**Floor-standing six-axis robot arm for heavy palletizing**

**Who needs it**
- Packing plants that stack drums, crates and bundled sacks. They run the arms themselves, and their own fitters repair them at their cost.

**Work**
- Payload 150 kg, with its centre 250 mm ahead of the tool flange. Lifting at up to 1 g puts 3000 N on the flange.
- Reach 3200 mm, from the swing axis to the wrist centre.
- Conveyors and pallets stand all round: 360° of swing, and a loaded quarter turn at full reach within 2 s.
- Returns to a taught place within 0.1 mm.

**Fit**
- The 600 mm of arm behind the wrist centre must enter racks: at most 450 mm wide and 260 mm high.
- Mass at most 1500 kg, for the plants' lift trucks.
- Tool plates to ISO 9409-1: 125 mm circle, M10, 10 mm pins.
- 400 V three-phase cabinet, standing apart. Two 8 mm air lines to the wrist.

**Duty and safety**
- Two shifts a day, indoors, in dust.
- ISO 10218-1.
- A runaway swing at full load and speed is stopped by the machine itself.
- A trapped person can be freed with the drives dead, one axis at a time.

**Repair**
- Any motor is changed on site, with the arm still bolted down, using hand tools and a hoist.
- Few kinds of spare motor.

**Making and cost**
- 300 arms a year.
- Works cost at most 30,000 dollars without the cabinet.
- We are a machine builder. Tooling that needs thousands of parts to pay back is out. Two fitters and one hoist assemble each arm.

---

**What the load asks of the arm**

1. *Load case.* The load's centre lies 233 + 250 = 483 mm ahead of the tilt axis. Its weight is 150 × 9.81 = 1471 N. Stretched level, it asks 1471 × 3.50 = 5.1 kN m of the shoulder and 1471 × 2.35 = 3.5 kN m of the elbow. With the arm's own weight I estimate 13.4 and 6.3 kN m. These two figures size the machine.

2. *Links.* The shoulder stands 200 mm ahead of the swing axis. That part of the reach puts no torque on the shoulder. The lower arm is 1150 mm and the elbow-to-wrist line 1869 mm.

**Holding the arm up without a balancer**

3. *Plain serial arm.* A spring or gas balancer would relieve the shoulder, but it adds mass, cost and a wearing part that the operator must renew. A parallel link would bring the elbow's motor and reducer, 95 kg, down to the turret and save 95 × 9.81 × 1.15 = 1,070 N m, at the price of a rod, a lever and more pivots to wear. I leave both out and buy a stronger shoulder drive.

4. *Main drives.* Cycloidal reducers with preloaded main bearings suit the shock loads and the 0.1 mm target. The gearing is taken as 90% efficient.

| Axis | Needs, N m | Motor gives, N m | Reducer or drive rating, N m |
|---|---|---|---|
| Shoulder | 13,400 | 48 × 317 × 0.9 = 13,700 | 13,500 |
| Elbow | 6,300 | 35 × 219 × 0.9 = 6,900 | 6,500 |
| Roll | 760 | 9.5 × 125 × 0.9 = 1,070 | 900 |
| Tilt | 760 | 9.5 × 121.5 × 0.9 = 1,040 | 780 |

 The swing drive gives 5 kN m rated and 10 kN m peak. The spin drive's 500 N m holds a load whose centre lies 500 / 1471 = 0.34 m off its axis.

5. *Bearings in the load path.* With 3000 N at the load's centre, the roll reducer's bearings are tilted by about 7.5 kN m, and by 9.5 kN m in a start at the elbow's peak. They are tapered rollers, rated for 10.5. The swing reducer sees an estimated 24.4 of 27 kN m.

6. *Aluminium for the long forearm, iron for the other large bodies.* Base, turret, lower arm, elbow housing and root ring are ductile iron. The forearm tube and wrist fork are A356-T6. The tilt body, which must hold the mitre gears true, and its nose ring are iron again. The shoulder has only 100 N m to spare. The plain part of the tube alone, 240 mm across with a 13 mm wall, would weigh 16 kg more in iron and ask 16 × 9.81 × 1.9 = 300 N m more. At the elbow's 12.5 kN m peak the tube's wall bears 12.5 kN m / 499 cm³ = 25 MPa.

**A wrist that enters a rack**

7. *Motors in the fork.* Motors behind the elbow would need nested shafts through the forearm. I lay both wrist motors across the fork's root instead, side by side and facing opposite cheeks. Toothed belts run down the cheeks. The two motors weigh 18 kg and cost the elbow about 18 × 9.81 × 1.4 = 250 N m.

8. *Spin drive along the tilt axis.* A spin motor on the tilting body would need a cable that bends through 240° in service. Instead a cross shaft enters through the near cheek's trunnion, and a mitre pair turns the drive forward. No cable crosses the tilt axis. The controller cancels the coupling between tilt and spin.

**Cables through a full turn**

9. *Hollow swing and roll axes.* An outside harness would wind round the arm. The swing and roll motors therefore stand beside their axes and drive through a spur stage. The harness passes through sleeves of 62 and 42 mm bore, as bundles of 45 and 25 mm. At shoulder and elbow it makes an outer loop in an abrasion sleeve. Clips hold it on both sides of every joint that it crosses.

10. *A stop for 360°.* A fixed block would take its own width out of the turn. Here the turret's lug pushes a steel saddle 98 mm along a rail on the base, and meets the end at 181.5° either way. The saddle then bears on a steel tube, 40 × 3.5 × 60 mm. At the drive's peak the tube sees 38 kN / 401 mm² = 95 MPa and stays elastic. In a crash it should fold at about 130 kN over 41 mm, which takes 5.3 kJ; friction takes 0.6 more. The swing's top speed is 75° a second, at which the loaded arm and its drive carry an estimated 3.9 kJ. That leaves room for a drive that pushes on.

**Repairs by the plant's own fitters**

11. *Three kinds of motor.* Swing and elbow share one motor. The shoulder has the same frame with a longer stack. Roll, tilt and spin share a small one. Each unbolts outward. Reamed holes at every joint take a gauge, so the zero can be set again after a change.

12. *Brake release.* Six guarded buttons at the base's connector plate each lift one brake. They are live only from the cabinet's rescue supply, whose battery works through a power cut.

13. *Dust.* Lip seals close the turning joints and O-rings the gear rooms. Gaskets lie under the wrist covers and the connector plate. The lower arm's hub covers are split to go round the harness, so they are bedded in soft sealant, which also closes the joint between their halves.

**Making 300 a year**

- Large bodies: sand castings with cores, 1.5° of draft, and machined seats. Patterns pay back at this volume; dies don't.
- Tube and fork: sand cast and heat-treated by the foundry before machining.
- Gears: 16MnCr5, hobbed, case-hardened and ground in their seats.
- Wrist shafts: 42CrMo4, turned and ground.
- Flat covers, motor plates and washers: laser-cut, with no tooling.
- Bought: motors, reducers, bearings, belts, pulleys, mitre gears, seals, connectors.
- The forearm tube's screws have washers, as their heads bear on aluminium, and reduced tightening: 36 kN for M12. The ten at the tube's root see at most 2 × 9.5 / (10 × 0.134) = 14 kN each from bending.

**Assembly**

1. Set the base on an open stand and fit the swing stop. Bolt the swing reducer to the turret, then the base to the reducer. Fit motor 1.
2. Bolt the shoulder reducer to the lower arm, hoist both to the turret and fit motor 2.
3. Build the elbow housing with its two reducers, root ring and motors. Bolt it to the arm.
4. Build the tilt body and set it in the fork. The trunnion centres it before the tilt reducer is bolted.
5. Bolt the tube to the fork, then to the root ring.
6. Draw in the harness and close the clips.
7. Fit the wrist motors and belts, and plug the motors in through the hatch under the fork.
8. Fit the covers, those of the lower arm's hubs in sealant, and the connector plate. Fill with grease, set the zeros and run in.

The brake leaves with its motor. So a stand under the forearm holds the arm while the shoulder's or elbow's motor is changed, and the tool is set down before a roll, tilt or spin motor is. Grease that runs out of an opened gear room is replaced. For the two motors in the fork, the side cover and hatch come off, then the belt with its driven pulley, and the motor leaves on its plate.

**Check against the brief**

- *Payload 150 kg at 250 mm:* to be tested. By estimate it holds, but narrowly: 13.4 of 13.5 kN m at the shoulder, 6.3 of 6.5 at the elbow, 760 of 780 N m at the tilt axis. The links must be weighed with their harness and grease, and suppliers must confirm the ratings.
- *3000 N at the flange:* to be tested. The roll and swing bearings come nearest to their ratings: 9.5 of 10.5 and 24.4 of 27 kN m at the drives' peaks. At full reach that force asks 13.4 + 1.53 × 3.50 = 18.8 kN m of the shoulder. Its peak of 22.5 leaves 3.7 to speed up the links and rotor, so the lift that it allows there must be worked out.
- *Reach 3200 mm:* met. The shoulder stops at 80°, so level reach is 200 + 1150 cos 10° + 1869 = 3201. A forearm 20 mm shorter would miss by 19 mm. Those 20 mm ask about 65 N m of the shoulder: 1471 × 0.02 = 29 for the load, 26 for the wrist's 133 kg and 9 for the tube itself. They are counted in the 13.4 kN m.
- *360° of swing:* met, ±180°.
- *Quarter turn in 2 s:* to be tested. An estimated 4580 kg m², gears and rotor included, under 10 kN m and at no more than 75° (1.31 rad) a second gives 90 / 75 + 1.31 × 4580 / 10,000 = 1.8 s.
- *0.1 mm:* to be tested, and in doubt. The swing's spur gears are drawn with 0.2 mm of play, which lets the wrist centre move 0.2 × 3201 / (142.5 × 42) = 0.11 mm at full reach. That play must be cut, and the reducers' lost motion added to what is left.
- *Rack space 450 × 260 mm:* met, 408 × 231 over covers, pads and screw heads.
- *Mass 1500 kg:* met, 1300 kg.
- *Tool face:* met. Six M10 threads lie 60° apart on the 125 circle, with two 10 mm pin holes midway between threads. The recess is 80 mm across and the rim 160. The carrier's screw heads reach 42.5 mm from the axis, so they are let into the recess's edge. Twelve lands of 7.5 mm, a third of that edge, stay to centre the plate. A wider recess would clear the heads but need an adapter, and one 14 mm thick already asks 1471 × 0.014 = 21 N m, more than the tilt axis has to spare.
- *Supply and air:* met. The motors run from the 400 V cabinet, and two 8 mm lines end in the fork.
- *Two shifts:* to be tested. The reducers are rated for 6000 h at full torque and 15 rpm, so life depends on the real mix of loads. At 16 hours a day that is 375 days, so the life under the plants' own cycles must be worked out before release.
- *Dust:* to be tested. The swing sleeve is open round the harness, so dust can fall through it into the base, which also houses the brake board; it needs a soft boot, which isn't drawn yet. The sealant under the lower arm's hub covers must be renewed whenever they are opened.
- *ISO 10218-1:* to be assessed. The shoulder and elbow buffers take only a slow overrun, not a crash at speed, and roll, tilt and spin have no stops of their own. So the cabinet has safety-rated limits on position and speed for shoulder and elbow, and on speed for the swing. The motors of these three axes are ordered with safety-rated encoders, and the supplier must confirm that they suit the cabinet's drives. For the other three the controller's own limits will do. The plant must also be able to restrict the swing's range, and its stop is fixed: the cabinet still needs a safety-rated position limit for that axis.
- *Runaway swing:* to be tested. A drive that keeps pushing at its peak adds 38 kN × 0.041 m = 1.6 kJ to the moving 3.9, and the stop takes 5.9. At 90° a second the arm would carry 5.7, and the same push would beat the stop. The motor alone could turn the arm faster than 75° a second, so the cabinet's safety-rated limit must cut the torque above that speed. A crush test must prove the stop, and show that the lug still holds the saddle at the end. The tubes are renewed afterwards.
- *Freeing a person:* to be tested. Each axis has its own button, and the force needed to push each axis by hand must be measured. The shoulder and elbow sink when their brakes are lifted, so the arm is slung first. Fed from the mains alone, the 24 V rescue supply would leave the person trapped in a power cut. So the cabinet holds a charged battery of 7 Ah for it, and a brake draws at most 1 A.
- *Motor change on site:* to be tested. The layout allows it. If the hoist held the arm, the shoulder's or elbow's motor, up to 39 kg with its gear, would have to be lifted out by hand. So a stand with a saddle for the forearm is to be supplied with the arm, and the hoist is free for the motor. The stand isn't in the model yet. The lower arm is set upright and the forearm level, and the stand goes under the tube's wrist end, 1.83 m above the floor. There it bears about 2.8 kN, or 6.3 with the full load left on the flange; it must be designed for 10.
- *Few spares:* met, three kinds of motor.
- *30,000 dollars:* not costed. Quotes for the bought parts and castings, and the works' hours, have still to be added up. Sand castings, laser-cut flats, shared motors and the missing balancer serve it.
- *Two fitters and one hoist:* to be tested on the first arm. The castings' square cut edges are filed by hand, which costs labour.

We can't release the arm before the swing gears' play is cut, the swing has its boot and its safety-rated position limit, the shoulder's lift, the reducers' life and the cost are worked out, the swing stop has passed its crush test, the encoders are confirmed for the safety-rated limits, and the rescue supply and the forearm stand have been tried on the first arm.

design.py (build123d, millimetres) builds the pieces and their assembly, and ends with product, the parts list, where each made piece names the folder of its shop programs. Its other words: bodies: what moves as one, the first standing still; joins: how the copies of a body hold; joints: a tree, each at 0 in the pose drawn; stops: copies that meet at the end of a range; couples: gears, screws, belts and cables; followers: pushed along until they touch; cables: drawn only; order: each copy with the way it comes from, and how far; show: about six seconds of the product at work; stands: false if it is held, hung or bolted down; mounted: what a wall, door or bench holds; pushed: stays until it is moved on; in_place: wound, tied or threaded where it sits; yearly: how many are made in a year; spec: the ratings, loads, sizes and flows of such a product; drives: what moves each axis; tools: tool points with their payload; unit: two parts of one bought reducer or screw. Part 1 of 5:

FILE: design.py
"""The forearm points along -x, the side motors toward -y."""
import math
from functools import cache
from typing import NamedTuple

from build123d import *


# ---------------------------------------------------------------- axes
SHOULDER_AHEAD, SHOULDER_HIGH = 200, 600
ARM_LENGTH, FOREARM_RISE, FOREARM_LENGTH = 1150, 225, 1855
SHOULDER_AT = Vector(-SHOULDER_AHEAD, 0, SHOULDER_HIGH)
ELBOW_AT = SHOULDER_AT + (0, 0, ARM_LENGTH)
WRIST_AT = ELBOW_AT + (-FOREARM_LENGTH, 0, FOREARM_RISE)
RANGES = {"swing": (-180, 180), "shoulder": (-60, 80), "elbow": (-80, 70), "roll": (-180, 180), "tilt": (-120, 120), "spin": (-360, 360)}

DRAFT = 1.5  # on cast walls
SLOPE = math.tan(math.radians(DRAFT))
LEAD_IN = 0.8  # chamfer on pilots, seats and shaft ends
PLAY, SPIGOT_PLAY = 0.04, 0.14  # come off a sliding shaft, and off a large spigot between two castings
PILOT_PLAY = 0.1  # comes off the ground pilots of reducers and motors. Reducers 1, 4 and 5 centre on their extra bearing within it before they are bolted
SLEEVE_TIGHT = 0.001  # a pressed cable sleeve is larger by this share of its diameter


def across_x(x, way=1, at=Vector()):
    """The plane square to x, so far along it from a point; its normal points the given way."""
    return Plane(at + (x, 0, 0), x_dir=(0, 1, 0), z_dir=(way, 0, 0))


def across_y(y, way=1, at=Vector()):
    return Plane(at + (0, y, 0), x_dir=(1, 0, 0), z_dir=(0, way, 0))


def across_z(z, way=1, at=Vector()):
    return Plane(at + (0, 0, z), x_dir=(1, 0, 0), z_dir=(0, 0, way))


def polar(r, angle, centre=(0, 0)):
    return centre[0] + r * math.cos(math.radians(angle)), centre[1] + r * math.sin(math.radians(angle))


def ring(r, count, first=None):
    """Evenly spaced spots on a circle; they straddle the first axis unless an angle is given."""
    return [polar(r, (180 / count if first is None else first) + 360 * k / count) for k in range(count)]


def corners(u, v, centre=(0, 0)):
    return [(centre[0] + a * u, centre[1] + b * v) for a, b in ((1, 1), (-1, 1), (-1, -1), (1, -1))]


# ---------------------------------------------------------------- standard parts
PITCH = {3: 0.5, 4: 0.7, 5: 0.8, 6: 1, 8: 1.25, 10: 1.5, 12: 1.75, 16: 2}
TAP_DRILL = {3: 2.5, 4: 3.3, 5: 4.2, 6: 5, 8: 6.8, 10: 8.5, 12: 10.2, 16: 14}
CLEARANCE = {3: 3.4, 4: 4.5, 5: 5.5, 6: 6.6, 8: 9, 10: 11, 12: 13.5, 16: 17.5, 20: 22}
HEAD = {3: (5.5, 2.5), 4: (7, 3), 5: (8.5, 4), 6: (10, 5), 8: (13, 6), 10: (16, 8), 12: (18, 10), 16: (24, 14)}  # ISO 4762: diameter, key
COUNTERBORE = {5: 10, 6: 11, 8: 15, 10: 18, 12: 20, 16: 26, 20: 34}
WASHER = {8: (8.4, 16, 1.6), 10: (10.5, 20, 2), 12: (13, 24, 2.5)}  # ISO 7089: bore, outside, thickness
GREASE_PLUG, DRAIN_PLUG = (10, 1, 8, 5), (16, 1.5, 10, 8)  # DIN 906: thread, pitch, length, key
ZERO_HOLE = (6, 7)  # H7, and its depth. One lies on each side of every joint; the pins of the mastering gauge enter both only at that axis's zero
AIR_THREAD, AIR_PITCH, AIR_LENGTH, AIR_COLLAR, AIR_NUT = 16, 1, 20, 4, (19, 2.5)  # bulkhead unions for 8 mm hose, and their nuts
DOWEL, DOWEL_OVER, DOWEL_SUNK, DOWEL_PLAY = (10, 24), 0.012, 14, 0.1  # ISO 8734, m6, shut in between two blind holes: its depth in the H7 one, its play in the other
CORD, GROOVE_WIDTH, GROOVE_DEPTH = 3, 4.2, 2.3  # face O-rings


class Key(NamedTuple):
    """A shaft's diameter and its DIN 6885 A key."""
    shaft: float
    width: float
    height: float
    length: float
    sunk: float  # depth of the keyway in the shaft
    hub: float  # depth of the keyway in the hub
    screw: int  # thread in the shaft's end
    washer: tuple  # diameter and thickness of the washer there


LARGE_KEY, SMALL_KEY = Key(35, 10, 8, 32, 5, 3.3, 8, (44, 5)), Key(22, 6, 6, 20, 3.5, 2.8, 6, (28, 4))
NIP = 0.5  # a shaft ends so far inside its hub, so that the washer clamps


class Ring(NamedTuple):
    """A bearing or a DIN 3760 lip seal."""
    bore: float
    outside: float
    width: float

    @property
    def tight(self):
        """The interference of the bearing's ring that turns, m5 or N7. The ring that stands slides, H7 or g6."""
        return 0.016 if self.bore < 50 else 0.028

    @property
    def shaft_r(self):
        return (self.bore + self.tight) / 2

    @property
    def seat_r(self):
        return self.outside / 2 + PLAY / 4


SWING_BEARING, THIN_BEARING = Ring(100, 125, 13), Ring(80, 100, 10)
SUPPORT_JOURNAL_R, SUPPORT_SEAT_R = THIN_BEARING.bore / 2 - PLAY / 4, (THIN_BEARING.outside - THIN_BEARING.tight) / 2  # on axis 5 the outer ring turns
CROSS_BEARING, BEVEL_BEARING, SHAFT_SEAL = Ring(25, 47, 12), Ring(30, 62, 16), Ring(25, 40, 7)  # 6005 and 6206
SWING_SEAL, ROLL_SEAL, TILT_SEAL, FLANGE_SEAL = Ring(70, 90, 10), Ring(50, 72, 8), Ring(80, 100, 10), Ring(150, 180, 13)


class Motor(NamedTuple):
    """A servo motor. Its flange's face is z = 0, the shaft points to +z and the terminal box to +x."""
    square: float
    flange: float
    pilot: float
    bolt_r: float
    bolt: int
    body_r: float
    stator: float  # the three lengths behind the flange's face
    brake: float
    encoder: float
    shaft: float
    key: Key
    shoulder: float
    key_at: float
    o_ring: float  # the bore of the O-ring in the flange
    box: tuple  # the terminal box: reach, width
    cap_r: float


LARGE_MOTOR = Motor(180, 20, 114.3, 100, 12, 86, 150, 222, 255, 79, LARGE_KEY, 34, 56, 125, (110, 60), 40)
LONG_MOTOR = LARGE_MOTOR._replace(stator=188, brake=228)  # of axis 2: the same frame with a longer stack
SMALL_MOTOR = Motor(130, 12, 110, 72.5, 8, 56, 115, 160, 190, 50, SMALL_KEY, 13, 38, 118, (76, 44), 52)
MOTOR_SPIGOT, MOTOR_PLUG, RUNNING = 4, 22, 0.05  # the last is the play inside bought units


class Reducer(NamedTuple):
    """A cycloidal reducer with its own main bearings. The carrier's face is z = 0, and the body lies toward +z."""
    ratio: float
    length: float
    carrier_r: float
    input_r: float
    body_r: float
    flange_r: float
    flange: tuple  # from, to
    case_bolts: tuple  # radius, count, thread
    carrier_bolts: tuple
    race: float  # the main bearings' section
    o_rings: tuple  # bores of those in the carrier's face and on the case
    ways: tuple = ()  # three holes that let the grease through the carrier: radius, diameter, angle of the first


SWING_UNIT = Reducer(42, 126, 172, 56, 190, 230, (47, 126), (214, 20, 12), (145, 18, 16), 16, (254, 380), (114, 16, 80))
SHOULDER_UNIT = Reducer(317, 195, 168, 30, 183, 210, (54, 106), (197, 40, 12), (146, 18, 16), 12, (254, 361), (100, 20, 90))  # it reaches deep into the arm's hub
ELBOW_UNIT = Reducer(219, 145, 128, 30, 142, 165, (24, 59), (153.5, 24, 12), (104, 16, 16), 10, (173, 279), (58, 20, 0))
ROLL_UNIT = Reducer(32, 118, 98, 42, 112, 133, (53, 83), (123, 16, 10), (70, 12, 12), 20, (116, 219), (52, 8, 270))
TILT_UNIT = Reducer(81, 74, 69, 19, 80, 94.5, (50, 68), (87, 16, 8), (52, 12, 10), 7, (122, 0))  # sealed, and bolted through its carrier
SPIN_UNIT = Reducer(81, 64, 62, 19, 72, 86, (46, 64), (79, 16, 6), (36, 12, 8), 6, (44, 137))
WRIST_UNITS = (TILT_UNIT, SPIN_UNIT)
SWING_POCKET, SWING_SPIGOT = (34, 41), (180, 5)  # the case's open bolt pockets: width, height; its spigot: radius, height
CASE_PILOT, CARRIER_PILOT, CASE_FROM = 14, 6, 8  # lengths that locate; how far the carrier stands out of the case
TILT_SINK = 16  # the heads of the bolts through reducer 5
INPUT_WEB, GEAR_WEB = (8, 14), 14  # the webs that a shaft is drawn against: in a wrist reducer's input, and in the input gears of axes 2 and 3


class Stage(NamedTuple):
    """The spur stage in front of a hollow reducer. Heights are from the carrier's face."""
    module: float
    pinion: int
    gear: int
    angle: float  # where the motor stands
    low: float  # the gear's underside
    width: float
    bore: float
    bolts: tuple
    bearing: Ring
    motor: Motor
    motor_at: float
    seal: Ring

    @property
    def apart(self):
        return self.module * (self.pinion + self.gear) / 2

    @property
    def hub_r(self):
        return self.bolts[0] + 8

    @property
    def bearing_at(self):
        return self.low + self.width + 2

    @property
    def bearing_end(self):
        return self.bearing_at + self.bearing.width

    @property
    def seal_end(self):
        return self.bearing_end + 3 + self.seal.width


SWING_STAGE = Stage(2.5, 26, 114, -36, 140, 24, 76, (82, 8, 8), SWING_BEARING, LARGE_MOTOR, 233, SWING_SEAL)
ROLL_STAGE = Stage(2, 22, 86, 115, 128, 18, 56, (68, 8, 6), THIN_BEARING, SMALL_MOTOR, 188, ROLL_SEAL)
GEAR_RECESS, HUB_FLANGE, BACKLASH = 4, 12, 0.1  # the gears' seat on the input's hub
BEARING_FLOAT = 1  # the reducer locates each centre gear, so the outer ring of the gear's bearing floats in a seat that is so much deeper

# Where the reducers and motors stand.
SWING = across_z(140)
SHOULDER = across_y(-30, 1, SHOULDER_AT)
ELBOW = across_y(170, -1, ELBOW_AT)
ROLL = across_x(-468, 1, ELBOW_AT + (0, 0, FOREARM_RISE))
TILT = across_y(82, 1, WRIST_AT)
SPIN = across_x(-189, 1, WRIST_AT)

BELT_PITCH, BELT_WIDTH, BELT_AT = 8, 20, 170  # HTD 8M; the belts' distance from the fork's middle
BELT_BACK, BELT_LAND, BELT_TOOTH = 1.55, 0.69, (2.8, 3.2)  # from the pitch line; a tooth's half width and height
SMALL_PULLEY, LARGE_PULLEY, PULLEY_WIDTH = 24, 36, 25
TILT_BELT, SPIN_BELT = 160, 120  # teeth


def pitch_r(teeth):
    return teeth * BELT_PITCH / (2 * math.pi)


def belt_span(teeth, first, second):
    """The distance between two pulleys under a belt of so many teeth."""
    free = (teeth - (first + second) / 2) * BELT_PITCH
    return (free + math.sqrt(free ** 2 - 8 * (pitch_r(first) - pitch_r(second)) ** 2)) / 4


TILT_SPAN, SPIN_SPAN = belt_span(TILT_BELT, LARGE_PULLEY, SMALL_PULLEY), belt_span(SPIN_BELT, SMALL_PULLEY, SMALL_PULLEY)
PLATE_SEAT = 132  # the wrist motors' flanges, from the fork's middle
SWING_MOTOR_TURN = 110
SWING_MOTOR = Plane((*polar(SWING_STAGE.apart, SWING_STAGE.angle), SWING.origin.Z + SWING_STAGE.motor_at), x_dir=(*polar(1, SWING_MOTOR_TURN), 0), z_dir=(0, 0, -1))
SHOULDER_MOTOR = across_y(-70, 1, SHOULDER_AT)
ELBOW_MOTOR = across_y(-42, 1, ELBOW_AT)
ROLL_MOTOR = Plane(ROLL.from_local_coords((*polar(ROLL_STAGE.apart, ROLL_STAGE.angle), ROLL_STAGE.motor_at)), x_dir=(0, 0, 1), z_dir=(-1, 0, 0))
TILT_MOTOR = Plane(WRIST_AT + (TILT_SPAN, PLATE_SEAT, 0), x_dir=(1, 0, 0), z_dir=(0, 1, 0))
SPIN_MOTOR = Plane(WRIST_AT + (SPIN_SPAN, -PLATE_SEAT, 0), x_dir=(0, 0, -1), z_dir=(0, -1, 0))
CROSS = across_y(0, -1, WRIST_AT)  # the shaft that brings the drive of axis 6 in along axis 5

# ---------------------------------------------------------------- base
BASE_HIGH, BASE_DECK = 185, 100  # the collar's top; the deck's underside
BELL = [(285, 0), (283, 55, 110), (262, 118, 110), (231, 163, 12), (229, BASE_HIGH)]  # radius, height, rounding
BASE_WELL_R, BASE_ROOM_R, BASE_WALL = 195, 252, 24
FOOT_HIGH, FOOT_PLAN = 35, [(200, 88), (284, 88, 15), (303, 58, 15)]  # along and across the foot
FOOT_POCKET, FOOT_BOLT_R, FOOT_BOLTS_APART = (248, 80, 25), 272, 70  # pocket: back wall, half width, rounding
BASE_FLAT = (252, 88)  # the flats on both sides: distance, half length
BOX_REAR, BOX_HIGH, BOX_ROUND, BOX_EDGE, BOX_WALL = 420, 202, 36, 6, 18
BOX_PLAN = [(150, 71), (317, 238), (BOX_REAR, 238)]
SOLE_PLAN = [(100, 200), (122, 272, 15), (315, 240), (BOX_REAR - 10, 234)]
BOX_ROOM = [(246, 140, 12), (326, 220, 20), (BOX_REAR - BOX_WALL, 220, 12)]
BOX_THREADS, EARTH_POINT = (368, 140), (115, 135)  # x, y of the two on top of the box; y, z of the earth screw inside it
BOX_WINDOW, BOX_PAD = (350, 118), (386, 152)
TUNNEL, BASE_CLIP = (150, 96), 233  # the harness's way under the deck: width, height; x of its clip
REAR = across_x(BOX_REAR, 1, Vector(0, 0, 100))  # the seat of the connector plate
ZERO_LUG = (248, 60, 228)  # axis 1 zero lugs: the base's reach, their width, the height at which they face each other
LUG_REACH, LUG_FLARE = 262, 10  # the turret's is the stop's lug too: its reach, and how much it widens on each side toward its root
BASE_DRAIN = 120  # the height of the drain of axis 1, in the far flat
# The stop of axis 1 is a saddle on a rail on top of the box. The turret's lug pushes it ahead, and so turns a little past 180 degrees each way. There its blade meets
#   a steel tube that stands on an abutment of the base, so that the rod, which only keeps the pieces captive, bears no load. The tube holds the drive's 10 kN m (38 kN) at 95 MPa.
#   In a crash it folds at about 130 kN over 41 mm and takes 5.3 kJ, the rail's friction 0.6 more; the loaded, stretched arm carries 3.4 kJ at 75 degrees a second, its gears and rotor 0.5, and a drive that pushes on adds 1.6.
#   The lug then bears 23 to 30 off the tube's axis and still overlaps the blade by 14. Pushed at the blade's very edge, the saddle locks only at a friction of 0.7
STOP_MARGIN = 1.5  # the stops of axes 1 and 2 lie so many degrees past their ranges
STOP_ROD, STOP_AT = (16, 300), (280, 242)  # thread and length; x, z of the axis of rod and tubes
CRUSH_TUBE, CENTRING_RING = (40, 3.5, 60), (34, 12)  # diameter, wall, length; the ring that holds each on the rod: diameter, width
STOP_RAIL, STOP_LANE, STOP_SEAT, RAIL_PLAY = (40, 218), 20, BOX_HIGH + 1, 0.4  # the rail's width and top; the width and the floor of the milled lane on each side of it
SADDLE, STOP_BLADE, SADDLE_CHEEK = (90, 64, 60), 24, 22  # across the rail, along it, high; the blade's thickness; the cheeks' height
STOP_TRAVEL = round((ZERO_LUG[1] + STOP_BLADE) / 2 + LUG_REACH * math.radians(STOP_MARGIN))  # to each side
STOP_GAP, ABUTMENT = STOP_TRAVEL + STOP_BLADE / 2 + CRUSH_TUBE[2], (52, 40, 264)  # y of the abutments' faces; their width, thickness and top
ROD_FACE, STOP_RIB = 39, (300, 168)  # so far down from its top, the far abutment is milled for the rod's head; x and z to which a rib under the rail reaches

# ---------------------------------------------------------------- turret
TURRET_LOW = SWING.origin.Z + SWING_UNIT.length
DISC_R, DISC_SEAM, DISC_TOP, RECESS_FLOOR = 230, 297, 336, 350
DRUM_R, DRUM_END, SHELL = 209, 10, 14
CHIN_ANGLE, ROOF_ANGLE = 235, 73  # where the shell leaves the drum
REAR_WALL = [(-48, DRUM_END), (-52, -48, 40), (-8, -100, 150), (28, -165, 200), (50, -250)]  # its outside, in plan
RIM = [(-430, -118, -142, -146), (-310, -116, -141, -142), (-200, -110, -144, -146), (-130, -101, -153, -204), (-60, -86, -168, -236), (70, -48, -186, -256)]  # x, then y at the heights below
RIM_HEIGHTS = (830, 600, DISC_TOP - 10)
MOTOR_WELL_R, MOTOR_PAD_R = 170, 118
GEAR_ROOM_R, GEAR_ROOM_TOP, NECK_POCKET = 152, 316, (128, 50, 16, (-142, 369))
PINION_FLOOR = TURRET_LOW + 10  # the floor under the pinion, whose underside the case's O-ring seals on
STOP_ANGLES, STOP_R, STOP_Y = (167, 357), 258, (126, 172)  # the lugs on the lower arm, which meet the buffers on that of the turret
TURRET_PLUGS, TURRET_CLIP, MOTORS_CLIP = [(112, 58), (-20, 126)], (112, 140), (196, 92)
SHOULDER_PLUG_R, RECESS_RIB = 106, (-55, -76, 12, 690, 760)  # the plugs above and below motor 2; the rib beside it: x, y, thickness, from, to
CABLE_HOLE = (-100, 450, 22)  # through the rear wall: y, z, radius
TURRET_TABS, TURRET_TAB = [(-112, 246), (-60, 262)], (46, 268, 322)  # angle and reach of each; width, from, to
TURRET_BAND = (237, 302)  # it runs round the disc from tab to tab: radius, lower edge

# ---------------------------------------------------------------- lower arm
ARM_PARTING, ARM_CROWN, ARM_WALL = 176, 43, 13  # y of its widest line; how far its back stands behind the rear corners
ARM_ROWS = [  # at even steps from axis 2 to axis 3: half width, half width of the face toward the motors, y of that face, y of the rear corners
    (203, 184, 82, 200), (184, 158, 83, 252), (162, 125, 91, 268), (150, 101, 101, 260), (144, 85, 109, 250), (143, 78, 117, 243),
    (146, 80, 126, 238), (153, 90, 135, 235), (163, 106, 146, 235), (172, 127, 156, 235), (175, 145, 165, 235)]
LOW_HUB_R, HIGH_HUB_R, LOW_HUB_BACK, HIGH_HUB_BACK = 210, 180, 260, 284
HUB_CONES = (202, 239)  # y at which the hubs begin to narrow toward their covers
LOW_HUB_FACE = SHOULDER.origin.Y + SHOULDER_UNIT.flange[1]
HIGH_HUB_FACE = ELBOW.origin.Y - CARRIER_PILOT
LOW_HUB_FLOOR, HIGH_HUB_FLOOR, HUB_MOUTH_R, HUB_WALL = (174, 194), 195, 128, 18
ARM_ROOM_FROM = 150  # the height above axis 2 at which the hollow beside the reducer begins
ARM_BOSS = (-206, 62, 31, 226)  # beside that lug: x, z, radius, end
ARM_PAD = (0, 228, 36, 50, 82)  # x, z, width, height, y
ELBOW_STOP, BUFFER, BUFFER_FACE = (-10, 916, 80, 46, 102), (40, 15, 8), 21  # the block as the pad above; its buffers: diameter, height, stud; half their milled face
HUB_COVER_R, HUB_COVER, HUB_COVER_BOLTS, GROMMET_HOLE = 150, 4, (140, 6, 6), 70  # each cover is two like halves that close round the harness
HUB_CLIPS, CLIP_BOSS, ARM_EARTH = (108, -58), (12, 14), (-62, 62)  # z of the clips from each hub's axis; the upper one's boss: radius, height; x, z of the earth screw
SHOULDER_ZERO, ELBOW_ZERO = 198, 40  # the angles at which the zero holes lie

# ---------------------------------------------------------------- elbow housing
BARREL_R, BARREL_FROM, BARREL_TO = 181, -80, 160
NOSE_R = 147  # of the housing, the root ring and the tube's flange
HOUSING_FACE = ROLL.origin.X + ROLL_UNIT.flange[1] - ELBOW_AT.X
HOUSING_REAR = ROLL_MOTOR.origin.X - ELBOW_AT.X
KEEL_ANGLE, KEEL_STEP, KEEL = 20, 65, [3, 10, 26, 62, 126, 186, 214, 223, 225, 225]  # the flanks lean in under the forearm's axis; how far the keel's centre drops, at even steps
DECK = [(HOUSING_REAR - 4, 400), (HOUSING_REAR - 4, 208, 22), (-130, 228, 500), (55, 186, 160), (176, 68, 160), (176, -2)]
BARREL_RECESS_R, BARREL_PAD_R, BARREL_ROOM_R, BARREL_WALL = 155, 122, 138, 30
BARREL_UNDERCUT = (162, 72)  # behind the threads of reducer 3 the barrel is cored out to this radius, up to this y
TROUGH, KEEL_ROOM, KEEL_WALL = (48, 188, 12), (-290, -52, 192), 15  # under motor 4: half width, floor, its thickness; the hollow under that: start, end, top
KEEL_WINDOW, KEEL_WINDOW_AT, KEEL_COVER, KEEL_BOLTS = (70, 60), -190, (106, 80), (44, 30)  # the core's window in the trough's floor, and the cover that shuts it
LEAD_BUSH, BUSH_FLANGE, BUSH_SQUEEZE, BUSH_HOLES_R = 8, (30, 3), 0.5, 13  # it shuts the way into the forearm: length; radius, thickness; its oversize and that of each lead; where they lie
ROLL_ROOM_R, ROLL_PLUGS, ELBOW_PLUG_R, HOUSING_CLIP = 109, [(62, 62), (-86, 20)], 132, -30
TOP_PAD, DECK_PAD = (-352, 42, 124, 381), (-76, 36, 236, 230)  # x, length, width, height
MOTOR_BOSS, KEEL_BLEND = 44, 40
HOUSING_STOPS, HOUSING_STOP_R = (178, 7), 255  # angles of the two lugs
BARREL_CLIP, CLIP_PAD = (62, 104, 200), (54, 24)  # its screw, and the pad that lifts the harness clear of the arm's hub

# ---------------------------------------------------------------- forearm
ROOT_RING_LENGTH, ROOT_RING_WEB = 105, 24
TUBE_ROOT = ROLL.origin.X - ROOT_RING_WEB
TUBE_R, TUBE_WALL, TUBE_LENGTH, TUBE_FLANGE = 120, 13, 523, 40
TUBE_END_R, TUBE_END, TUBE_FLARE = 143, 42, 88  # the wrist end: radius, straight length, length with its flare
RIBS, RIB_FIRST, RIB_LENGTH, RIB_WIDTH = 10, 10, 52, 18
TUBE_BOLT_R, TUBE_SPOT = 134, (161, 40, 1.5)  # a screw between each two ribs; the scallop that it bears on: centre, radius, depth
NECK_BOLTS, NECK_MOUTH_R, NECK_PILOT, NECK_DOWEL_R = (90, 16, 10), 66, (76, 5), 120
ROOT_PILOT, NECK_FLANGE, TUBE_END_FLANGE, NECK_SPOT = (112, 4), 34, 24, (101, 2)  # the last is turned for the screws' heads
FORK_R, FORK_SPAN, FORK_SIDE, FORK_GAP, FORK_WALL = 102, 624, 165, 120, 14
NECK_END = TUBE_ROOT - TUBE_LENGTH - WRIST_AT.X
NECK = [(NECK_END, 143, 143), (790, 141, 141), (740, 134, 129), (690, 131, 116), (640, 138, 106), (590, 146, 102.5), (540, 150, 97)]  # x, half width, half height
NECK_BLEND = 30
SCOOP = (168, 292)  # where the gap ends: on the axis, and at the top and bottom faces
FORK_PADS = [(332, 28, 164, 12), (591, 26, 160, 8)]  # x, length, width, height
CHEEK_BOSS, WEB_BOSS, AIR_PORTS = (98, 8), (158, 110, 60), 35  # the boss on the web: its face, width, height
SCOOP_BEAD = (84, 96, 5)  # runs up both sides of the scoop: from, to in y, and its height
MOTOR_WINDOW, MOTOR_ROOM, BELT_FLOOR = (160, 170), 118, 136
HATCH, HATCH_AT, HATCH_RIM, HATCH_PLATE = (200, 110), (508, -108), 16, 3  # under the plugs of motors 5 and 6: the opening; x, z of its seat
FORK_CLIP, COVER_FIRST = 42, 36  # y of the clip's screw, under the rear pad; x of the covers' first screws, clear of reducer 5
GASKET, COVER_HIGH, COVER_ROUND, COVER_WALL, PANEL_HIGH = 1, 31, 27, 6, 7
PANEL, PANEL_EDGE = [(-54, -62, 22), (-8, 62, 125), (686, 62, 60), (686, -62, 60)], 13  # the raised panel and the width of its slope

# ---------------------------------------------------------------- wrist
WRIST_NOSE_R, NOSE_FROM, NOSE_SEAM, NOSE_TO = 110, 107, 145, 205  # distances from axis 5
TILT_DISC_R, TILT_DISC, TILT_CAP = 88, (54, 106), (68, 4)
CROSS_R, NEAR_HUB_R, NEAR_HUB = 52, 65, (60, 116)
FLANGE_R, FLANGE_FACE, FLANGE_RIM, FLANGE_RECESS = 80, 233, 25, (40, 20)
TOOL_BOLTS, TOOL_PIN = (62.5, 6, 10), 10  # on the 125 circle of ISO 9409-1
NOSE_BOLTS, NOSE_SPIGOT = (100, 8, 8), (92, 3)
TILT_ROOM, TILT_PLUGS = (36, 28), (-14, 20)  # the plugs: y, angle
MITRE_MODULE, MITRE_TEETH, MITRE_FACE, MITRE_BACK, MITRE_FRONT, MITRE_HUB_R = 2.5, 20, 12, 50, 21, 18
SHIM = (32, 0.5)  # DIN 988, behind each mitre gear; its thickness is chosen to set the backlash
TRUNNION_NOSE_R, TRUNNION_PILOT_R, TRUNNION_FLANGE, TRUNNION_BOLTS = 34, 45, (66, 134, 145), (56, 8, 8)
SUPPORT_AT = 94  # the support bearing's inner face
MOTOR_PLATE, PLATE_BOLTS, PLATE_SLIDE = (220, 140, 10), (92, 45), 4

# ---------------------------------------------------------------- connector plate and harness
PLATE, BOARD, STANDOFF = 5, (150, 56, 1.6), 14
PLATE_SPOTS = [(u, v) for u in (-183, -61, 61, 183) for v in (-68, 68)]
SOCKETS, SOCKET_FLANGE, SOCKET_CUT, SOCKET_BOLTS = [(95, 28), (95, -28)], (140, 44), (112, 35), (65, 16)  # size 24 B
BOARD_AT, BOARD_HOLES, BOARD_PLUGS = (-88, 26), corners(70, 23), [(-52, -17), (14, -17)]
BUTTONS, BUTTON_HOLE, LAMP_AT, LAMP_HOLE = [(20 * k - 44, 16) for k in range(6)], 12, (-60, 10), 8
GUARD_AT, GUARD, FINGER_HOLE, GUARD_BOLTS = (-90, 40), (160, 30, 3), 15, 73  # it clamps the keypad, and keeps all but a fingertip off the keys
KEY_D, KEY_HIGH, SWITCH_HIGH, KEY_GAP = 6, 1.5, 5, 0.5
BATTERY_AT, BATTERY, BATTERY_BOLTS = (-118, -34), (64, 38, 20), 39
AIR_INLETS, EARTH_AT = [(-58, -34), (-26, -34)], (2, -34)
BUNDLE_R = {"base": 22.5, "motors": 15, "arm": 17.5, "elbow": 15, "wrist": 12.5}  # the harness's sections, and so the bores of their clips
CLIP_TAB, CLIP_BAND, EARTH_WASHER = 14, 2, (6.4, 11, 1)  # from a clip's ring to its screw; its thickness; DIN 6798 A, as tightened
SLEEVE_COLLAR, SLEEVE_WALL, SLEEVE_PROUD = (4, 4), 4, 9  # the cable sleeves; that of axis 1 stands so far out of the turret


# ================================================================ modelling helpers
def path(points):
    """The lines and arcs round a closed outline: (start, end) or (start, middle, end). A third number rounds its corner."""
    stops = []
    for before, corner, after in zip(points[-1:] + points[:-1], points, points[1:] + points[:1]):
        at = Vector(corner[:2])
        if len(corner) < 3 or not corner[2]:
            stops.append((at,))
            continue
        a, b = (Vector(before[:2]) - at).normalized(), (Vector(after[:2]) - at).normalized()
        half = math.acos(a.dot(b)) / 2
        run = corner[2] / math.tan(half)
        stops.append((at + a * run, at + (a + b).normalized() * (corner[2] / math.sin(half) - corner[2]), at + b * run))
    parts = []
    for stop, following in zip(stops, stops[1:] + stops[:1]):
        if len(stop) == 3:
            parts.append(stop)
        if (following[0] - stop[-1]).length > 1e-6:
            parts.append((stop[-1], following[0]))
    return parts


def outline(points, plane=Plane.XY):
    edges = [Edge.make_line(*part) if len(part) == 2 else Edge.make_three_point_arc(*part) for part in path(points)]
    return plane.location * Face(Wire(edges))


def toward_z(angle):
    """The way at that angle from +x in the side view."""
    return Plane.XZ.from_local_coords(polar(1, angle))


def both_sides(half):
    """An outline from its half on the +v side."""
    return half + [(u, -v, *rest) for u, v, *rest in reversed(half)]


def slab(length, width, r=0, centre=(0, 0)):
    return [(*corner, r) for corner in corners(length / 2, width / 2, centre)]


def side_view(y):
    """The plane at y on which an outline is drawn in x and z."""
    return Plane.XZ.offset(-y)


def turned(profile, plane=Plane.XY):
    """The solid of a profile (radius, height) about a plane's normal."""
    return plane.location * Solid.revolve(outline(profile, Plane.XZ), 360, Axis.Z)


def disc(r, low, high, plane=Plane.XY, bore=0):
    return turned([(bore, low), (r, low), (r, high), (bore, high)], plane)


def inset(points, by):
    """An outline moved inward, or outward if by is negative."""
    turn = math.copysign(1, sum(p[0] * q[1] - p[1] * q[0] for p, q in zip(points, points[1:] + points[:1])))
    moved = []
    for before, corner, after in zip(points[-1:] + points[:-1], points, points[1:] + points[:1]):
        at = Vector(corner[:2])
        a, b = (at - Vector(before[:2])).normalized(), (Vector(after[:2]) - at).normalized()
        at += Vector(-(a + b).Y, (a + b).X) * (turn * by / (1 + a.dot(b)))
        rounding = corner[2] - by * math.copysign(1, turn * a.cross(b).Z) if len(corner) > 2 and corner[2] else 0
        moved.append((at.X, at.Y, max(rounding, 0.5) if rounding else 0))
    return moved


def prism(points, plane, low, high, draft=0):
    """An outline drawn out along a plane's normal; with a draft it narrows toward the second height."""
    face = outline(points, plane.offset(low))
    if draft:
        return lofted([face, outline(inset(points, abs(high - low) * math.tan(math.radians(draft))), plane.offset(high))], True)
    return Solid.extrude(face, plane.z_dir * (high - low))


def lofted(faces, ruled=False):
    return Solid.make_loft([face.outer_wire() for face in faces], ruled)


def cut(*solids):
    """Takes solids away from the part that is being built."""
    for solid in solids:
        add(solid, mode=Mode.SUBTRACT)


def seen_from(origin, plane):
    """A plane of the robot in the coordinates of the link that has this origin."""
    return Plane(plane.origin - origin, x_dir=plane.x_dir, z_dir=plane.z_dir)


def flipped(plane):
    return Plane(plane.origin, x_dir=plane.x_dir, z_dir=-plane.z_dir)


def spots_on(plane, spots, height=0):
    return [plane.from_local_coords((*spot, height)) for spot in spots]


class Seat(NamedTuple):
    """A stepped bore. The face's normal points out of the metal; each step is a radius and its depth under that face."""
    face: Plane
    steps: list
    fits: tuple = ()  # the steps that locate something, and so have a lead-in

    def solid(self):
        profile, top = [(0, 0)], 0
        for k, (r, depth) in enumerate(self.steps):
            profile += [(r + LEAD_IN, -top), (r, -top - LEAD_IN)] if k in self.fits else [(r, -top)]
            profile.append((r, -depth))
            top = depth
        return turned(profile + [(0, -top)], self.face)


class Holes(NamedTuple):
    """Like holes. Depths are measured from the mouths along the way, to the end of the full diameter."""
    mouths: list
    way: Vector
    d: float
    depth: float
    tap: float = 0
    thread: float = 0
    pitch: float = 0
    sink: tuple = (0, 0)  # counterbore: diameter, depth
    above: float = 0  # cast metal over the mouth, which the counterbore clears
    reamed: bool = False

    def solids(self):
        wide, deep = self.sink
        profile = [(0, -self.above)] + ([(wide / 2, -self.above), (wide / 2, deep)] if wide else [])
        top = deep if wide else -self.above
        if self.tap:
            profile += [(self.tap / 2, top), (self.tap / 2, self.thread)]
            top = self.thread
        profile += [(self.d / 2, top), (self.d / 2, self.depth), (0, self.depth + 0.3 * self.d)]
        tool = turned(profile)
        return [Plane(mouth, z_dir=self.way).location * tool for mouth in self.mouths]


def tapped(mouths, way, size, thread, **more):
    return Holes(mouths, Vector(way), TAP_DRILL[size], thread + math.ceil(3 * PITCH[size]), size, thread, PITCH[size], **more)


def cleared(mouths, way, size, depth, sunk=0, **more):
    return Holes(mouths, Vector(way), CLEARANCE[size], depth, sink=(COUNTERBORE[size], sunk) if sunk else (0, 0), **more)


def plugged(mouths, way, depth, above=0, plug=GREASE_PLUG):
    thread, pitch, length, _ = plug
    return Holes(mouths, Vector(way), thread - pitch, depth, thread, length + 4, pitch, above=above)


def zero_hole(mouth, way):
    return Holes([Vector(mouth)], Vector(way), *ZERO_HOLE, above=2, reamed=True)


def clip_hole(plane):
    """A clip lies on a plane with its screw at the origin and its ring toward +x."""
    return tapped([plane.origin], -plane.z_dir, 6, 12)


def clip_reach(section):
    return BUNDLE_R[section] + CLIP_TAB


def dowel_hole(mouth, way, pressed):
    d, length = DOWEL
    return Holes([mouth], Vector(way), d if pressed else d + DOWEL_PLAY, 2 + (DOWEL_SUNK if pressed else length - DOWEL_SUNK), reamed=True)


def machine(seats, holes):
    """Cuts seats and holes into the part that is being built."""
    cut(*(seat.solid() for seat in seats.values()))
    for pattern in holes.values():
        add(pattern.solids(), mode=Mode.SUBTRACT)


def case_spots(unit):
    return ring(*unit.case_bolts[:2])


def carrier_spots(unit):
    return ring(*unit.carrier_bolts[:2])


def way_spots(unit):
    return ring(unit.ways[0], 3, unit.ways[2])


def motor_spots(motor):
    return ring(motor.bolt_r, 4)


# ================================================================ the castings' outsides
def feet():
    return [Plane.XY.rotated((0, 0, angle)) for angle in (45, 135, 225, 315)]


@cache
def base_skin():
    back, half, rounding = FOOT_POCKET
    reach, width, split = ZERO_LUG
    with BuildPart() as box:
        add(prism(both_sides(BOX_PLAN), Plane.XY, 0, BOX_HIGH, DRAFT))
        fillet([e for e in box.edges().group_by(Axis.Z)[-1] if abs(e.center().Y) > BOX_PLAN[-1][1] - BOX_ROUND], BOX_ROUND)
        fillet([e for e in box.edges() if e.center().Z > 1 and BOX_PLAN[0][0] + BOX_ROUND < e.center().X < BOX_PLAN[1][0] + BOX_EDGE], BOX_EDGE)  # round the slanted faces
        cut(turned([(0, BASE_HIGH - 2), (DISC_R + 6, BASE_HIGH - 2), (DISC_R + 10, BOX_HIGH + 2), (0, BOX_HIGH + 2)]))
    with BuildPart() as base:
        add(turned([(0, 0), *BELL, (0, BASE_HIGH)]))
        for foot in feet():
            cut(prism(slab(120, 2 * half + 8, rounding + 4, (back + 56, 0)), foot, BASE_HIGH, FOOT_HIGH, DRAFT))
        for side in (1, -1):
            cut(prism(slab(2 * BASE_FLAT[1] + 10, 80, 18, (0, side * (BASE_FLAT[0] + 36))), Plane.XY, BASE_HIGH, -1, DRAFT))
        for foot in feet():
            add(prism(both_sides(FOOT_PLAN), foot, 0, FOOT_HIGH, 2 * DRAFT))
        add(prism(both_sides(SOLE_PLAN), Plane.XY, 0, FOOT_HIGH, 2 * DRAFT))
        add(box.part)
        add(prism(slab(*BOX_PAD, 10), REAR, -12, 0))
        add(prism(slab(reach - DISC_R + 16, width + 10, 5, (-(reach + DISC_R - 8) / 2, 0)), Plane.XY, 120, BASE_HIGH - 1, DRAFT))
        add(prism(slab(reach - DISC_R - 2, width + 4, 4, (-(reach + DISC_R + 6) / 2, 0)), Plane.XY, 125, split - 2, DRAFT))
        add(prism(slab(STOP_RAIL[0] + 6, 2 * STOP_GAP, 0, (STOP_AT[0], 0)), Plane.XY, BOX_HIGH - 4, STOP_RAIL[1] + 3, DRAFT))
        for side in (1, -1):
            add(prism(slab(ABUTMENT[0], ABUTMENT[1] + 6, 10, (STOP_AT[0], side * (STOP_GAP + ABUTMENT[1] / 2))), Plane.XY, BOX_HIGH - BOX_EDGE - 2, ABUTMENT[2], DRAFT))
    return base.part


def shell_side(r):
    """The turret's shell seen along axis 2, behind the drum: from the chin over the disc to the roof."""
    centre = (SHOULDER_AT.X, SHOULDER_AT.Z)
    chin, roof = polar(r - 0.5, CHIN_ANGLE, centre), polar(r - 0.5, ROOF_ANGLE, centre)
    low = DISC_TOP - 6
    return [chin, polar((chin[1] - low) / math.sin(math.radians(CHIN_ANGLE - 90)), CHIN_ANGLE + 90, chin), (80, low), polar((80 - roof[0]) / math.sin(math.radians(ROOF_ANGLE)), ROOF_ANGLE - 90, roof), roof]


def before_rear_wall(wall=0):
    """In plan, all that lies in front of the turret's rear wall."""
    return [(x - wall, y - wall * (0 < k < 3) / 2, *r) for k, (x, y, *r) in enumerate(REAR_WALL)] + [(-450, REAR_WALL[-1][1]), (-450, DRUM_END)]


def shoulder_stop_faces():
    """The seats of the buffers on the turret's lug: normals outward, x away from axis 2. They lean by the lug's draft."""
    faces = []
    for angle, end, side in zip(STOP_ANGLES, RANGES["shoulder"][::-1], (1, -1)):
        meets = angle + end + side * STOP_MARGIN
        out, along = toward_z(meets - 90 * side), toward_z(meets)
        faces.append(Plane(SHOULDER_AT + along * (STOP_R - BUFFER[0] / 2) - out * BUFFER[1] + (0, sum(STOP_Y) / 2, 0), x_dir=along, z_dir=out + (0, SLOPE, 0)))
    return faces


def turret_stop():
    """The lug under the lower arm's hub."""
    root = (STOP_Y[1] - STOP_Y[0]) / 2
    front, rear = ([face.from_local_coords((along, 0, root * math.sin(math.radians(DRAFT)))) for along in (BUFFER[0] / 2 + 4, -BUFFER[0] / 2 - 10)] for face in shoulder_stop_faces())
    edge = [(at.X, at.Z) for at in front + rear[::-1]] + [(rear[0].X, 285), (-158, 285), (-215, 328)]
    return prism(edge, Plane.XZ, -STOP_Y[0], -STOP_Y[1], DRAFT) - disc(LOW_HUB_R + 5, 0, 200, across_y(0, 1, SHOULDER_AT))


@cache
def turret_skin():
    width, low, high = TURRET_TAB
    axis = across_y(0, 1, SHOULDER_AT)
    with BuildPart() as shell:
        add(lofted([outline(shell_side(DRUM_R - SLOPE * (DRUM_END - y)), side_view(y)) for y in (DRUM_END, -250)], True))
        add(prism(before_rear_wall(), Plane.XY, 300, 850), mode=Mode.INTERSECT)
        add(disc(DISC_R - 0.5, 300, 850).fuse(prism([(-480, 100), (-480, -160), (-172, -160), polar(DISC_R - 1, CHIN_ANGLE), (-100, 100)], Plane.XY, 300, 850)), mode=Mode.INTERSECT)
        add(turned([(0, DRUM_END), (DRUM_R, DRUM_END), (DRUM_R - SLOPE * (DRUM_END + 200), -200), (0, -200)], axis))
        add((disc(DISC_R - 0.5, DISC_TOP - 6, 420) & prism(slab(120, 220, 0, (-180, DRUM_END - 110)), Plane.XY, 300, 450)))
        rim = []
        for x, *ys in RIM:
            edge = Edge.make_spline([(x, y, z) for y, z in zip(ys, RIM_HEIGHTS)])
            far = [edge @ 1, Vector(x, -320, RIM_HEIGHTS[-1]), Vector(x, -320, RIM_HEIGHTS[0]), edge @ 0]
            rim.append(Face(Wire([edge, *(Edge.make_line(a, b) for a, b in zip(far, far[1:]))])))
        cut(lofted(rim))
    with BuildPart() as turret:
        add(turned([(0, TURRET_LOW), (DISC_R + 1, TURRET_LOW), (DISC_R + 1, DISC_SEAM), (DISC_R, DISC_SEAM + 1), (DISC_R, DISC_TOP, 3), (0, DISC_TOP)]))
        add(shell.part)
        add(turned([(0, 0), (MOTOR_PAD_R, 0), (MOTOR_PAD_R, 38, 20), (50, 98, 10), (0, 98)], SWING_MOTOR))  # the pad of motor 1
        add(turret_stop())
        for angle, reach in TURRET_TABS:
            add(prism(slab(40, width, 4, (reach - 20, 0)), Plane.XY.rotated((0, 0, angle)), low, high))
        r, edge = TURRET_BAND
        add(turned([(0, edge), (r, edge, 3), (r, DISC_TOP - 2, 3), (0, DISC_TOP - 2)]) & prism([(0, 0), *(polar(2 * r, angle) for angle, _ in TURRET_TABS)], Plane.XY, edge, DISC_TOP))
        reach, (_, width, split) = LUG_REACH, ZERO_LUG
        add(prism(both_sides([(TURRET_LOW, width / 2), (DISC_SEAM, width / 2 + LUG_FLARE), (DISC_TOP - 4, width / 2 + LUG_FLARE, 4)]), Plane((0, 0, 0), x_dir=(0, 0, 1), z_dir=(-1, 0, 0)), DISC_R - 10, reach))
        add(prism(slab(reach - DISC_R - 3, width, 4, (-(reach + DISC_R + 3) / 2, 0)), Plane.XY, split + 2, TURRET_LOW))
    return turret.part


@cache
def turret_recess():
    """The recess that motor 2 stands in: the drum's inside, run down to a flat floor and back to the rear wall."""
    axis, centre, floor = across_y(0, 1, SHOULDER_AT), (SHOULDER_AT.X, SHOULDER_AT.Z), SHOULDER_MOTOR.origin.Y + 4
    r = DRUM_R - SHELL - 2
    chin = polar(r - 0.5, CHIN_ANGLE, centre)
    foot = polar((chin[1] - RECESS_FLOOR) / math.sin(math.radians(CHIN_ANGLE - 90)), CHIN_ANGLE + 90, chin)
    with BuildPart() as recess:
        add(disc(r, -300, floor, axis))
        add(prism([chin, (*foot, 150), (90, RECESS_FLOOR), (90, 700), polar(r - 0.5, ROOF_ANGLE, centre)], Plane.XZ, -floor, 300))
        add(prism(before_rear_wall(SHELL), Plane.XY, 300, 850), mode=Mode.INTERSECT)
        add(disc(MOTOR_WELL_R, -300, floor, axis))
        cut(disc(MOTOR_PAD_R + 6, floor - 4, floor + 1, axis))
        x, y, thick, low, high = RECESS_RIB
        cut(prism(slab(40, thick, 4, (x, y)), Plane.XY, low, high) - disc(MOTOR_WELL_R + 2, -300, 0, axis))
    return recess.part


def arm_section(z, half, face_half, face, rear, wall=0):
    """The lower arm's section; with a wall, that of the room inside."""
    front, edge, side, back = (6, 6, 6, 8) if wall else (14, 8, 30, 40)
    bevel, lean = math.atan2(half - face_half, ARM_PARTING - face), math.atan2(9, rear - ARM_PARTING)
    widest = max(ARM_PARTING + 0.2 * wall, face + wall + 8) if wall else ARM_PARTING - edge * math.sin((bevel - lean) / 2) / math.cos((bevel + lean) / 2)  # the edge's crest lies on the parting
    right = [(face + wall, face_half - 0.4 * wall, front), (widest, half - wall, edge), (rear - 0.4 * wall, half - wall - 9, side), (rear + ARM_CROWN - wall, 0.6 * half - 0.4 * wall, back)]
    return outline([(x, y, r) for y, x, r in both_sides(right)], Plane.XY.offset(z))


def hub_profile(r, face, cone, back):
    return [(0, face), (r - (ARM_PARTING - face) * SLOPE + 1, face), (r + 1, ARM_PARTING), (r - 1, cone, 30), (HUB_COVER_R + 8, back, 6), (0, back)]


def elbow_stop_faces():
    """The two ends of the stop block under the elbow, normals outward."""
    x, z, length, _, y = ELBOW_STOP
    return [Plane((x + way * length / 2, y + 20, z), x_dir=(0, 1, 0), z_dir=(way, 0, 0)) for way in (-1, 1)]


@cache
def arm_skin():
    step = ARM_LENGTH / (len(ARM_ROWS) - 1)
    with BuildPart() as arm:
        loft([arm_section(k * step, *row) for k, row in enumerate(ARM_ROWS)])
        add(turned(hub_profile(LOW_HUB_R, LOW_HUB_FACE, HUB_CONES[0], LOW_HUB_BACK), across_y(0)))
        add(turned(hub_profile(HIGH_HUB_R, HIGH_HUB_FACE - 3, HUB_CONES[1], HIGH_HUB_BACK), across_y(0, 1, Vector(0, 0, ARM_LENGTH))))
        cut(turned([(0, LOW_HUB_BACK), (HUB_COVER_R + 4, LOW_HUB_BACK), (HUB_COVER_R + 14, 330), (0, 330)], across_y(0)))
        front, rear = STOP_ANGLES
        for lug in ([(-150, 200), (*polar(STOP_R, front - 10), 14), polar(STOP_R, front), polar(LOW_HUB_R - 30, front), (-130, 80)],
                    [(150, 140), (*polar(STOP_R, rear + 10), 14), polar(STOP_R, rear), polar(LOW_HUB_R - 30, rear), (140, 60)]):
            add(prism(lug, Plane.XZ, -ARM_PARTING, -STOP_Y[0], DRAFT))
        x, z, r, end = ARM_BOSS
        add(turned([(0, ARM_PARTING), (r, ARM_PARTING), (r - 2, end, 6), (0, end)], across_y(0, 1, Vector(x, 0, z))))
        for x, z, length, height, y in (ARM_PAD, ELBOW_STOP):
            add(prism(slab(length + 4, height + 4, 6, (x, z)), Plane.XZ, -ARM_PARTING, -y, DRAFT))
    return arm.part


def keel_section(k, wall=0):
    """The elbow housing across the forearm: round above, drawn down toward the barrel below."""
    x, r = HOUSING_FACE + k * KEEL_STEP, NOSE_R - wall
    high = [(x, *polar(r, angle, (0, FOREARM_RISE))) for angle in (-KEEL_ANGLE, 90, 180 + KEEL_ANGLE)]
    low = [(x, *polar(r - KEEL[k] * math.sin(math.radians(KEEL_ANGLE)), angle, (0, FOREARM_RISE - KEEL[k]))) for angle in (180 + KEEL_ANGLE, 270, -KEEL_ANGLE)]
    return Face(Wire([Edge.make_three_point_arc(*high), Edge.make_line(high[2], low[0]), Edge.make_three_point_arc(*low), Edge.make_line(low[2], high[0])]))


def housing_stop(angle):
    """A lug whose underside meets a buffer; a gusset backs it."""
    up = math.copysign(1, math.cos(math.radians(angle)))
    lug = [(BARREL_R - 20, -18 * up), (HOUSING_STOP_R, -18 * up, 5), (HOUSING_STOP_R, 10 * up, 10), (BARREL_R - 32, 76 * up)]
    return prism(lug, Plane.XZ.rotated((0, -angle, 0)), -ELBOW_STOP[4], -ELBOW_STOP[4] - 38, DRAFT)


def keel_blend(keel):
    """Where the keel's underside runs into the barrel, between the barrel's near end and the stop lug."""
    with BuildPart() as blend:
        add(keel & prism(slab(800, 600, 0, (-400, 0)), Plane.XY, -200, 500))
        add(disc(BARREL_R - 3, -260, 260, across_y(0)))
        fillet([e for e in blend.edges(Select.NEW) if e.center().X < -1], KEEL_BLEND)
        add(prism(slab(150, 150, 0, (-BARREL_R, 55)), Plane.XZ, -BARREL_FROM - 6, -ELBOW_STOP[4] - 2), mode=Mode.INTERSECT)
    return blend.part

@cache
def housing_skin():
    motor = seen_from(ELBOW_AT, ROLL_MOTOR)
    with BuildPart() as housing:
        add(keel_blend(loft([keel_section(k) for k in range(len(KEEL))])))
        behind = DECK + [(DECK[-1][0] - 70, -130), (260, -130), (260, 400)]
        cut(lofted([outline([(x - abs(y) * SLOPE, z - abs(y) * SLOPE, *r) for x, z, *r in behind], side_view(y)) for y in (-160, 0, 160)], True))
        add(turned([(0, BARREL_FROM), (BARREL_R + BARREL_FROM * SLOPE, BARREL_FROM, 6), (BARREL_R, 0), (BARREL_R - 0.8 * BARREL_TO * SLOPE, BARREL_TO), (0, BARREL_TO)], across_y(0)))
        add(prism(slab(SMALL_MOTOR.square, SMALL_MOTOR.square, 8), motor, 0, MOTOR_BOSS))
        add(disc(ROLL_SEAL.outside / 2 + 8, -20, 0, across_x(HOUSING_REAR, 1, Vector(0, 0, FOREARM_RISE))))
        for x, length, width, top in (TOP_PAD, DECK_PAD):
            add(prism(slab(length, width, 8, (x, 0)), Plane.XY, top - 40, top))
        for angle in HOUSING_STOPS:
            add(housing_stop(angle))
        x, y, top = BARREL_CLIP
        add(prism(slab(*CLIP_PAD, 6, (x + 10 - CLIP_PAD[0] / 2, y)), Plane.XY, top - 40, top))
    return housing.part


TUBE_OUTSIDE = [(NOSE_R, 0), (NOSE_R, TUBE_FLANGE, 4), (TUBE_R, TUBE_FLANGE, 4), (TUBE_R, TUBE_LENGTH - TUBE_FLARE, 30),
                (TUBE_END_R, TUBE_LENGTH - TUBE_END, 30), (TUBE_END_R, TUBE_LENGTH)]


@cache
def tube_skin():
    rib = [(TUBE_R - 4, TUBE_FLANGE - 4), (NOSE_R - 3, TUBE_FLANGE - 4), (NOSE_R - 3, TUBE_FLANGE + 8, 8), (TUBE_R - 4, TUBE_FLANGE + RIB_LENGTH + 6)]
    with BuildPart() as tube:
        add(turned([(0, 0), *TUBE_OUTSIDE, (0, TUBE_LENGTH)]))
        with PolarLocations(0, RIBS, RIB_FIRST):
            add(prism(rib, Plane.XZ, -RIB_WIDTH / 2, RIB_WIDTH / 2))
    return tube.part


def cheek_outline(inset=0):
    return slab(FORK_SPAN + 2 * (FORK_R - inset), 2 * (FORK_R - inset), FORK_R - inset, (FORK_SPAN / 2, 0))


def neck(wall=0):
    return lofted([across_x(x).location * Face(Wire([Edge.make_ellipse(y - wall, z - wall - 0.01)])) for x, y, z in NECK])


def fork_gap(wall=0):
    """The gap between the cheeks, which curves open toward the top and the bottom face in a scoop. A wall widens it."""
    def plan(z):
        end = SCOOP[0] + wall + (SCOOP[1] - SCOOP[0] + 1.6 * wall) * (z / FORK_R) ** 2
        half = FORK_GAP + wall
        return outline([(-130, half), (end, half, half), (end, -half, half), (-130, -half)], Plane.XY.offset(z))
    return lofted([plan(z) for z in (-FORK_R - 6, 0, FORK_R + 6)])


def hatch_outline(rim=0):
    return slab(HATCH[0] + 2 * rim, HATCH[1] + 2 * rim, 12 + rim / 2)


HATCH_SEAT = across_z(HATCH_AT[1], -1, Vector(HATCH_AT[0], 0, 0))
HATCH_SPOTS = [(u * (HATCH[0] + HATCH_RIM) / 2, 0) for u in (1, -1)] + [(u * (HATCH[0] - HATCH_RIM) / 2, v * (HATCH[1] + HATCH_RIM) / 2) for u in (1, 0, -1) for v in (1, -1)]


@cache
def fork_skin():
    inner, outer, high = SCOOP_BEAD
    with BuildPart() as gap:
        add(fork_gap())
        for side in (1, -1):
            cut(prism(slab(SCOOP[1], outer - inner, 0, (TILT_DISC_R + SCOOP[1] / 2, side * (inner + outer) / 2)), Plane.XY, -FORK_R - 4, FORK_R + 4) - fork_gap(-high))
    with BuildPart() as fork:
        add(prism(cheek_outline(), Plane.XZ, -FORK_SIDE, FORK_SIDE))
        add(neck())
        fillet(fork.edges(Select.NEW), NECK_BLEND)
        cut(gap.part)
        add(prism(hatch_outline(HATCH_RIM + 1), HATCH_SEAT, -FORK_WALL, 0, 2 * DRAFT))
        add(turned([(0, FORK_GAP - CHEEK_BOSS[1]), (CHEEK_BOSS[0] - 4, FORK_GAP - CHEEK_BOSS[1]), (CHEEK_BOSS[0], FORK_GAP + 1), (0, FORK_GAP + 1)], across_y(0)))
        add(prism(slab(*WEB_BOSS[1:], 12), across_x(WEB_BOSS[0]), 0, 44))
        for x, length, width, height in FORK_PADS:
            add(prism(slab(length, width, 8, (x, 0)), Plane.XY, FORK_R - 4, FORK_R + height, 2 * DRAFT))
    return fork.part


@cache
def cover_skin():
    with BuildPart() as cover:
        add(prism(cheek_outline(), Plane.XY, 0, COVER_HIGH, DRAFT))
        fillet(cover.edges().group_by(Axis.Z)[-1], COVER_ROUND)
        loft([outline(inset(PANEL, -1.5 * PANEL_EDGE), Plane.XY.offset(COVER_HIGH - PANEL_HIGH / 2)), outline(PANEL, Plane.XY.offset(COVER_HIGH + PANEL_HIGH))], ruled=True)
    return cover.part


@cache
def tilt_skin():
    forward, side = across_x(0, -1), TILT_DISC[1]
    with BuildPart() as body:
        add(prism(slab(NOSE_FROM + 10 + TILT_DISC_R, 2 * TILT_DISC_R, 0, ((TILT_DISC_R - NOSE_FROM - 10) / 2, 0)), Plane.XZ, -TILT_DISC[0], -TILT_DISC[1]))
        fillet(body.edges().filter_by(Axis.Y).group_by(Axis.X)[-1], TILT_DISC_R - 0.01)
        add(prism([(-NOSE_FROM - 10, NEAR_HUB_R + 16), (0, NEAR_HUB_R - 2), (0, 2 - NEAR_HUB_R), (-NOSE_FROM - 10, -NEAR_HUB_R - 16)], Plane.XZ, NEAR_HUB[0] + 8, TILT_DISC[1]))
        add(turned([(0, -100), (150, -100), (150, 30), (WRIST_NOSE_R - 2, NOSE_FROM), (WRIST_NOSE_R - 2, NOSE_SEAM), (0, NOSE_SEAM)], forward), mode=Mode.INTERSECT)
        add(prism([(side, 0), *corners(side - 100 * SLOPE, 100)[:2], (-side, 0), *corners(side - 100 * SLOPE, 100)[2:]], forward, -100, 150), mode=Mode.INTERSECT)  # draft
        cut(turned([(0, TILT_DISC[0] - 1), (TILT_CAP[0] + 5, TILT_DISC[0] - 1), (TILT_CAP[0], TILT_DISC[0] + TILT_CAP[1]), (0, TILT_DISC[0] + TILT_CAP[1])], across_y(0)))
        add(turned([(0, 0), (CROSS_R - 10, 0), (CROSS_R - 4, 50), (WRIST_NOSE_R - 14, NOSE_FROM - 1), (WRIST_NOSE_R, NOSE_FROM, 4), (WRIST_NOSE_R, NOSE_SEAM),
                    (NOSE_SPIGOT[0] - SPIGOT_PLAY / 2, NOSE_SEAM), (NOSE_SPIGOT[0] - SPIGOT_PLAY / 2, NOSE_SEAM + NOSE_SPIGOT[1]), (0, NOSE_SEAM + NOSE_SPIGOT[1])], forward))
        add(turned([(0, TILT_DISC[0] + 8), (CROSS_R - 12, TILT_DISC[0] + 8), (CROSS_R - 12, 30, 10), (CROSS_R, -NEAR_HUB[0] + 20, 10), (NEAR_HUB_R, -NEAR_HUB[0], 6),
                    (NEAR_HUB_R, -NEAR_HUB[1]), (0, -NEAR_HUB[1])], across_y(0)))
    return body.part


# ================================================================ the castings
UP, DOWN = Vector(0, 0, 1), Vector(0, 0, -1)


def case_holes(plane, unit, height, way, thread):
    """The threads that take a reducer's case."""
    return tapped(spots_on(plane, case_spots(unit), height), plane.z_dir * way, unit.case_bolts[2], thread)


def carrier_holes(plane, unit, wall, sunk, **more):
    """The holes through which a reducer's carrier is bolted to a wall."""
    return cleared(spots_on(plane, carrier_spots(unit), -wall), plane.z_dir, unit.carrier_bolts[2], wall + 1, sunk, **more)


def motor_holes(plane, motor):
    """Blind, so that no grease gets round the motor's O-ring."""
    return tapped(spots_on(plane, motor_spots(motor)), plane.z_dir, motor.bolt, motor.bolt + 7)._replace(depth=motor.bolt + 11)


def motor_seat(plane, motor, depth):
    return Seat(flipped(plane), [(motor.pilot / 2, depth)], (0,))
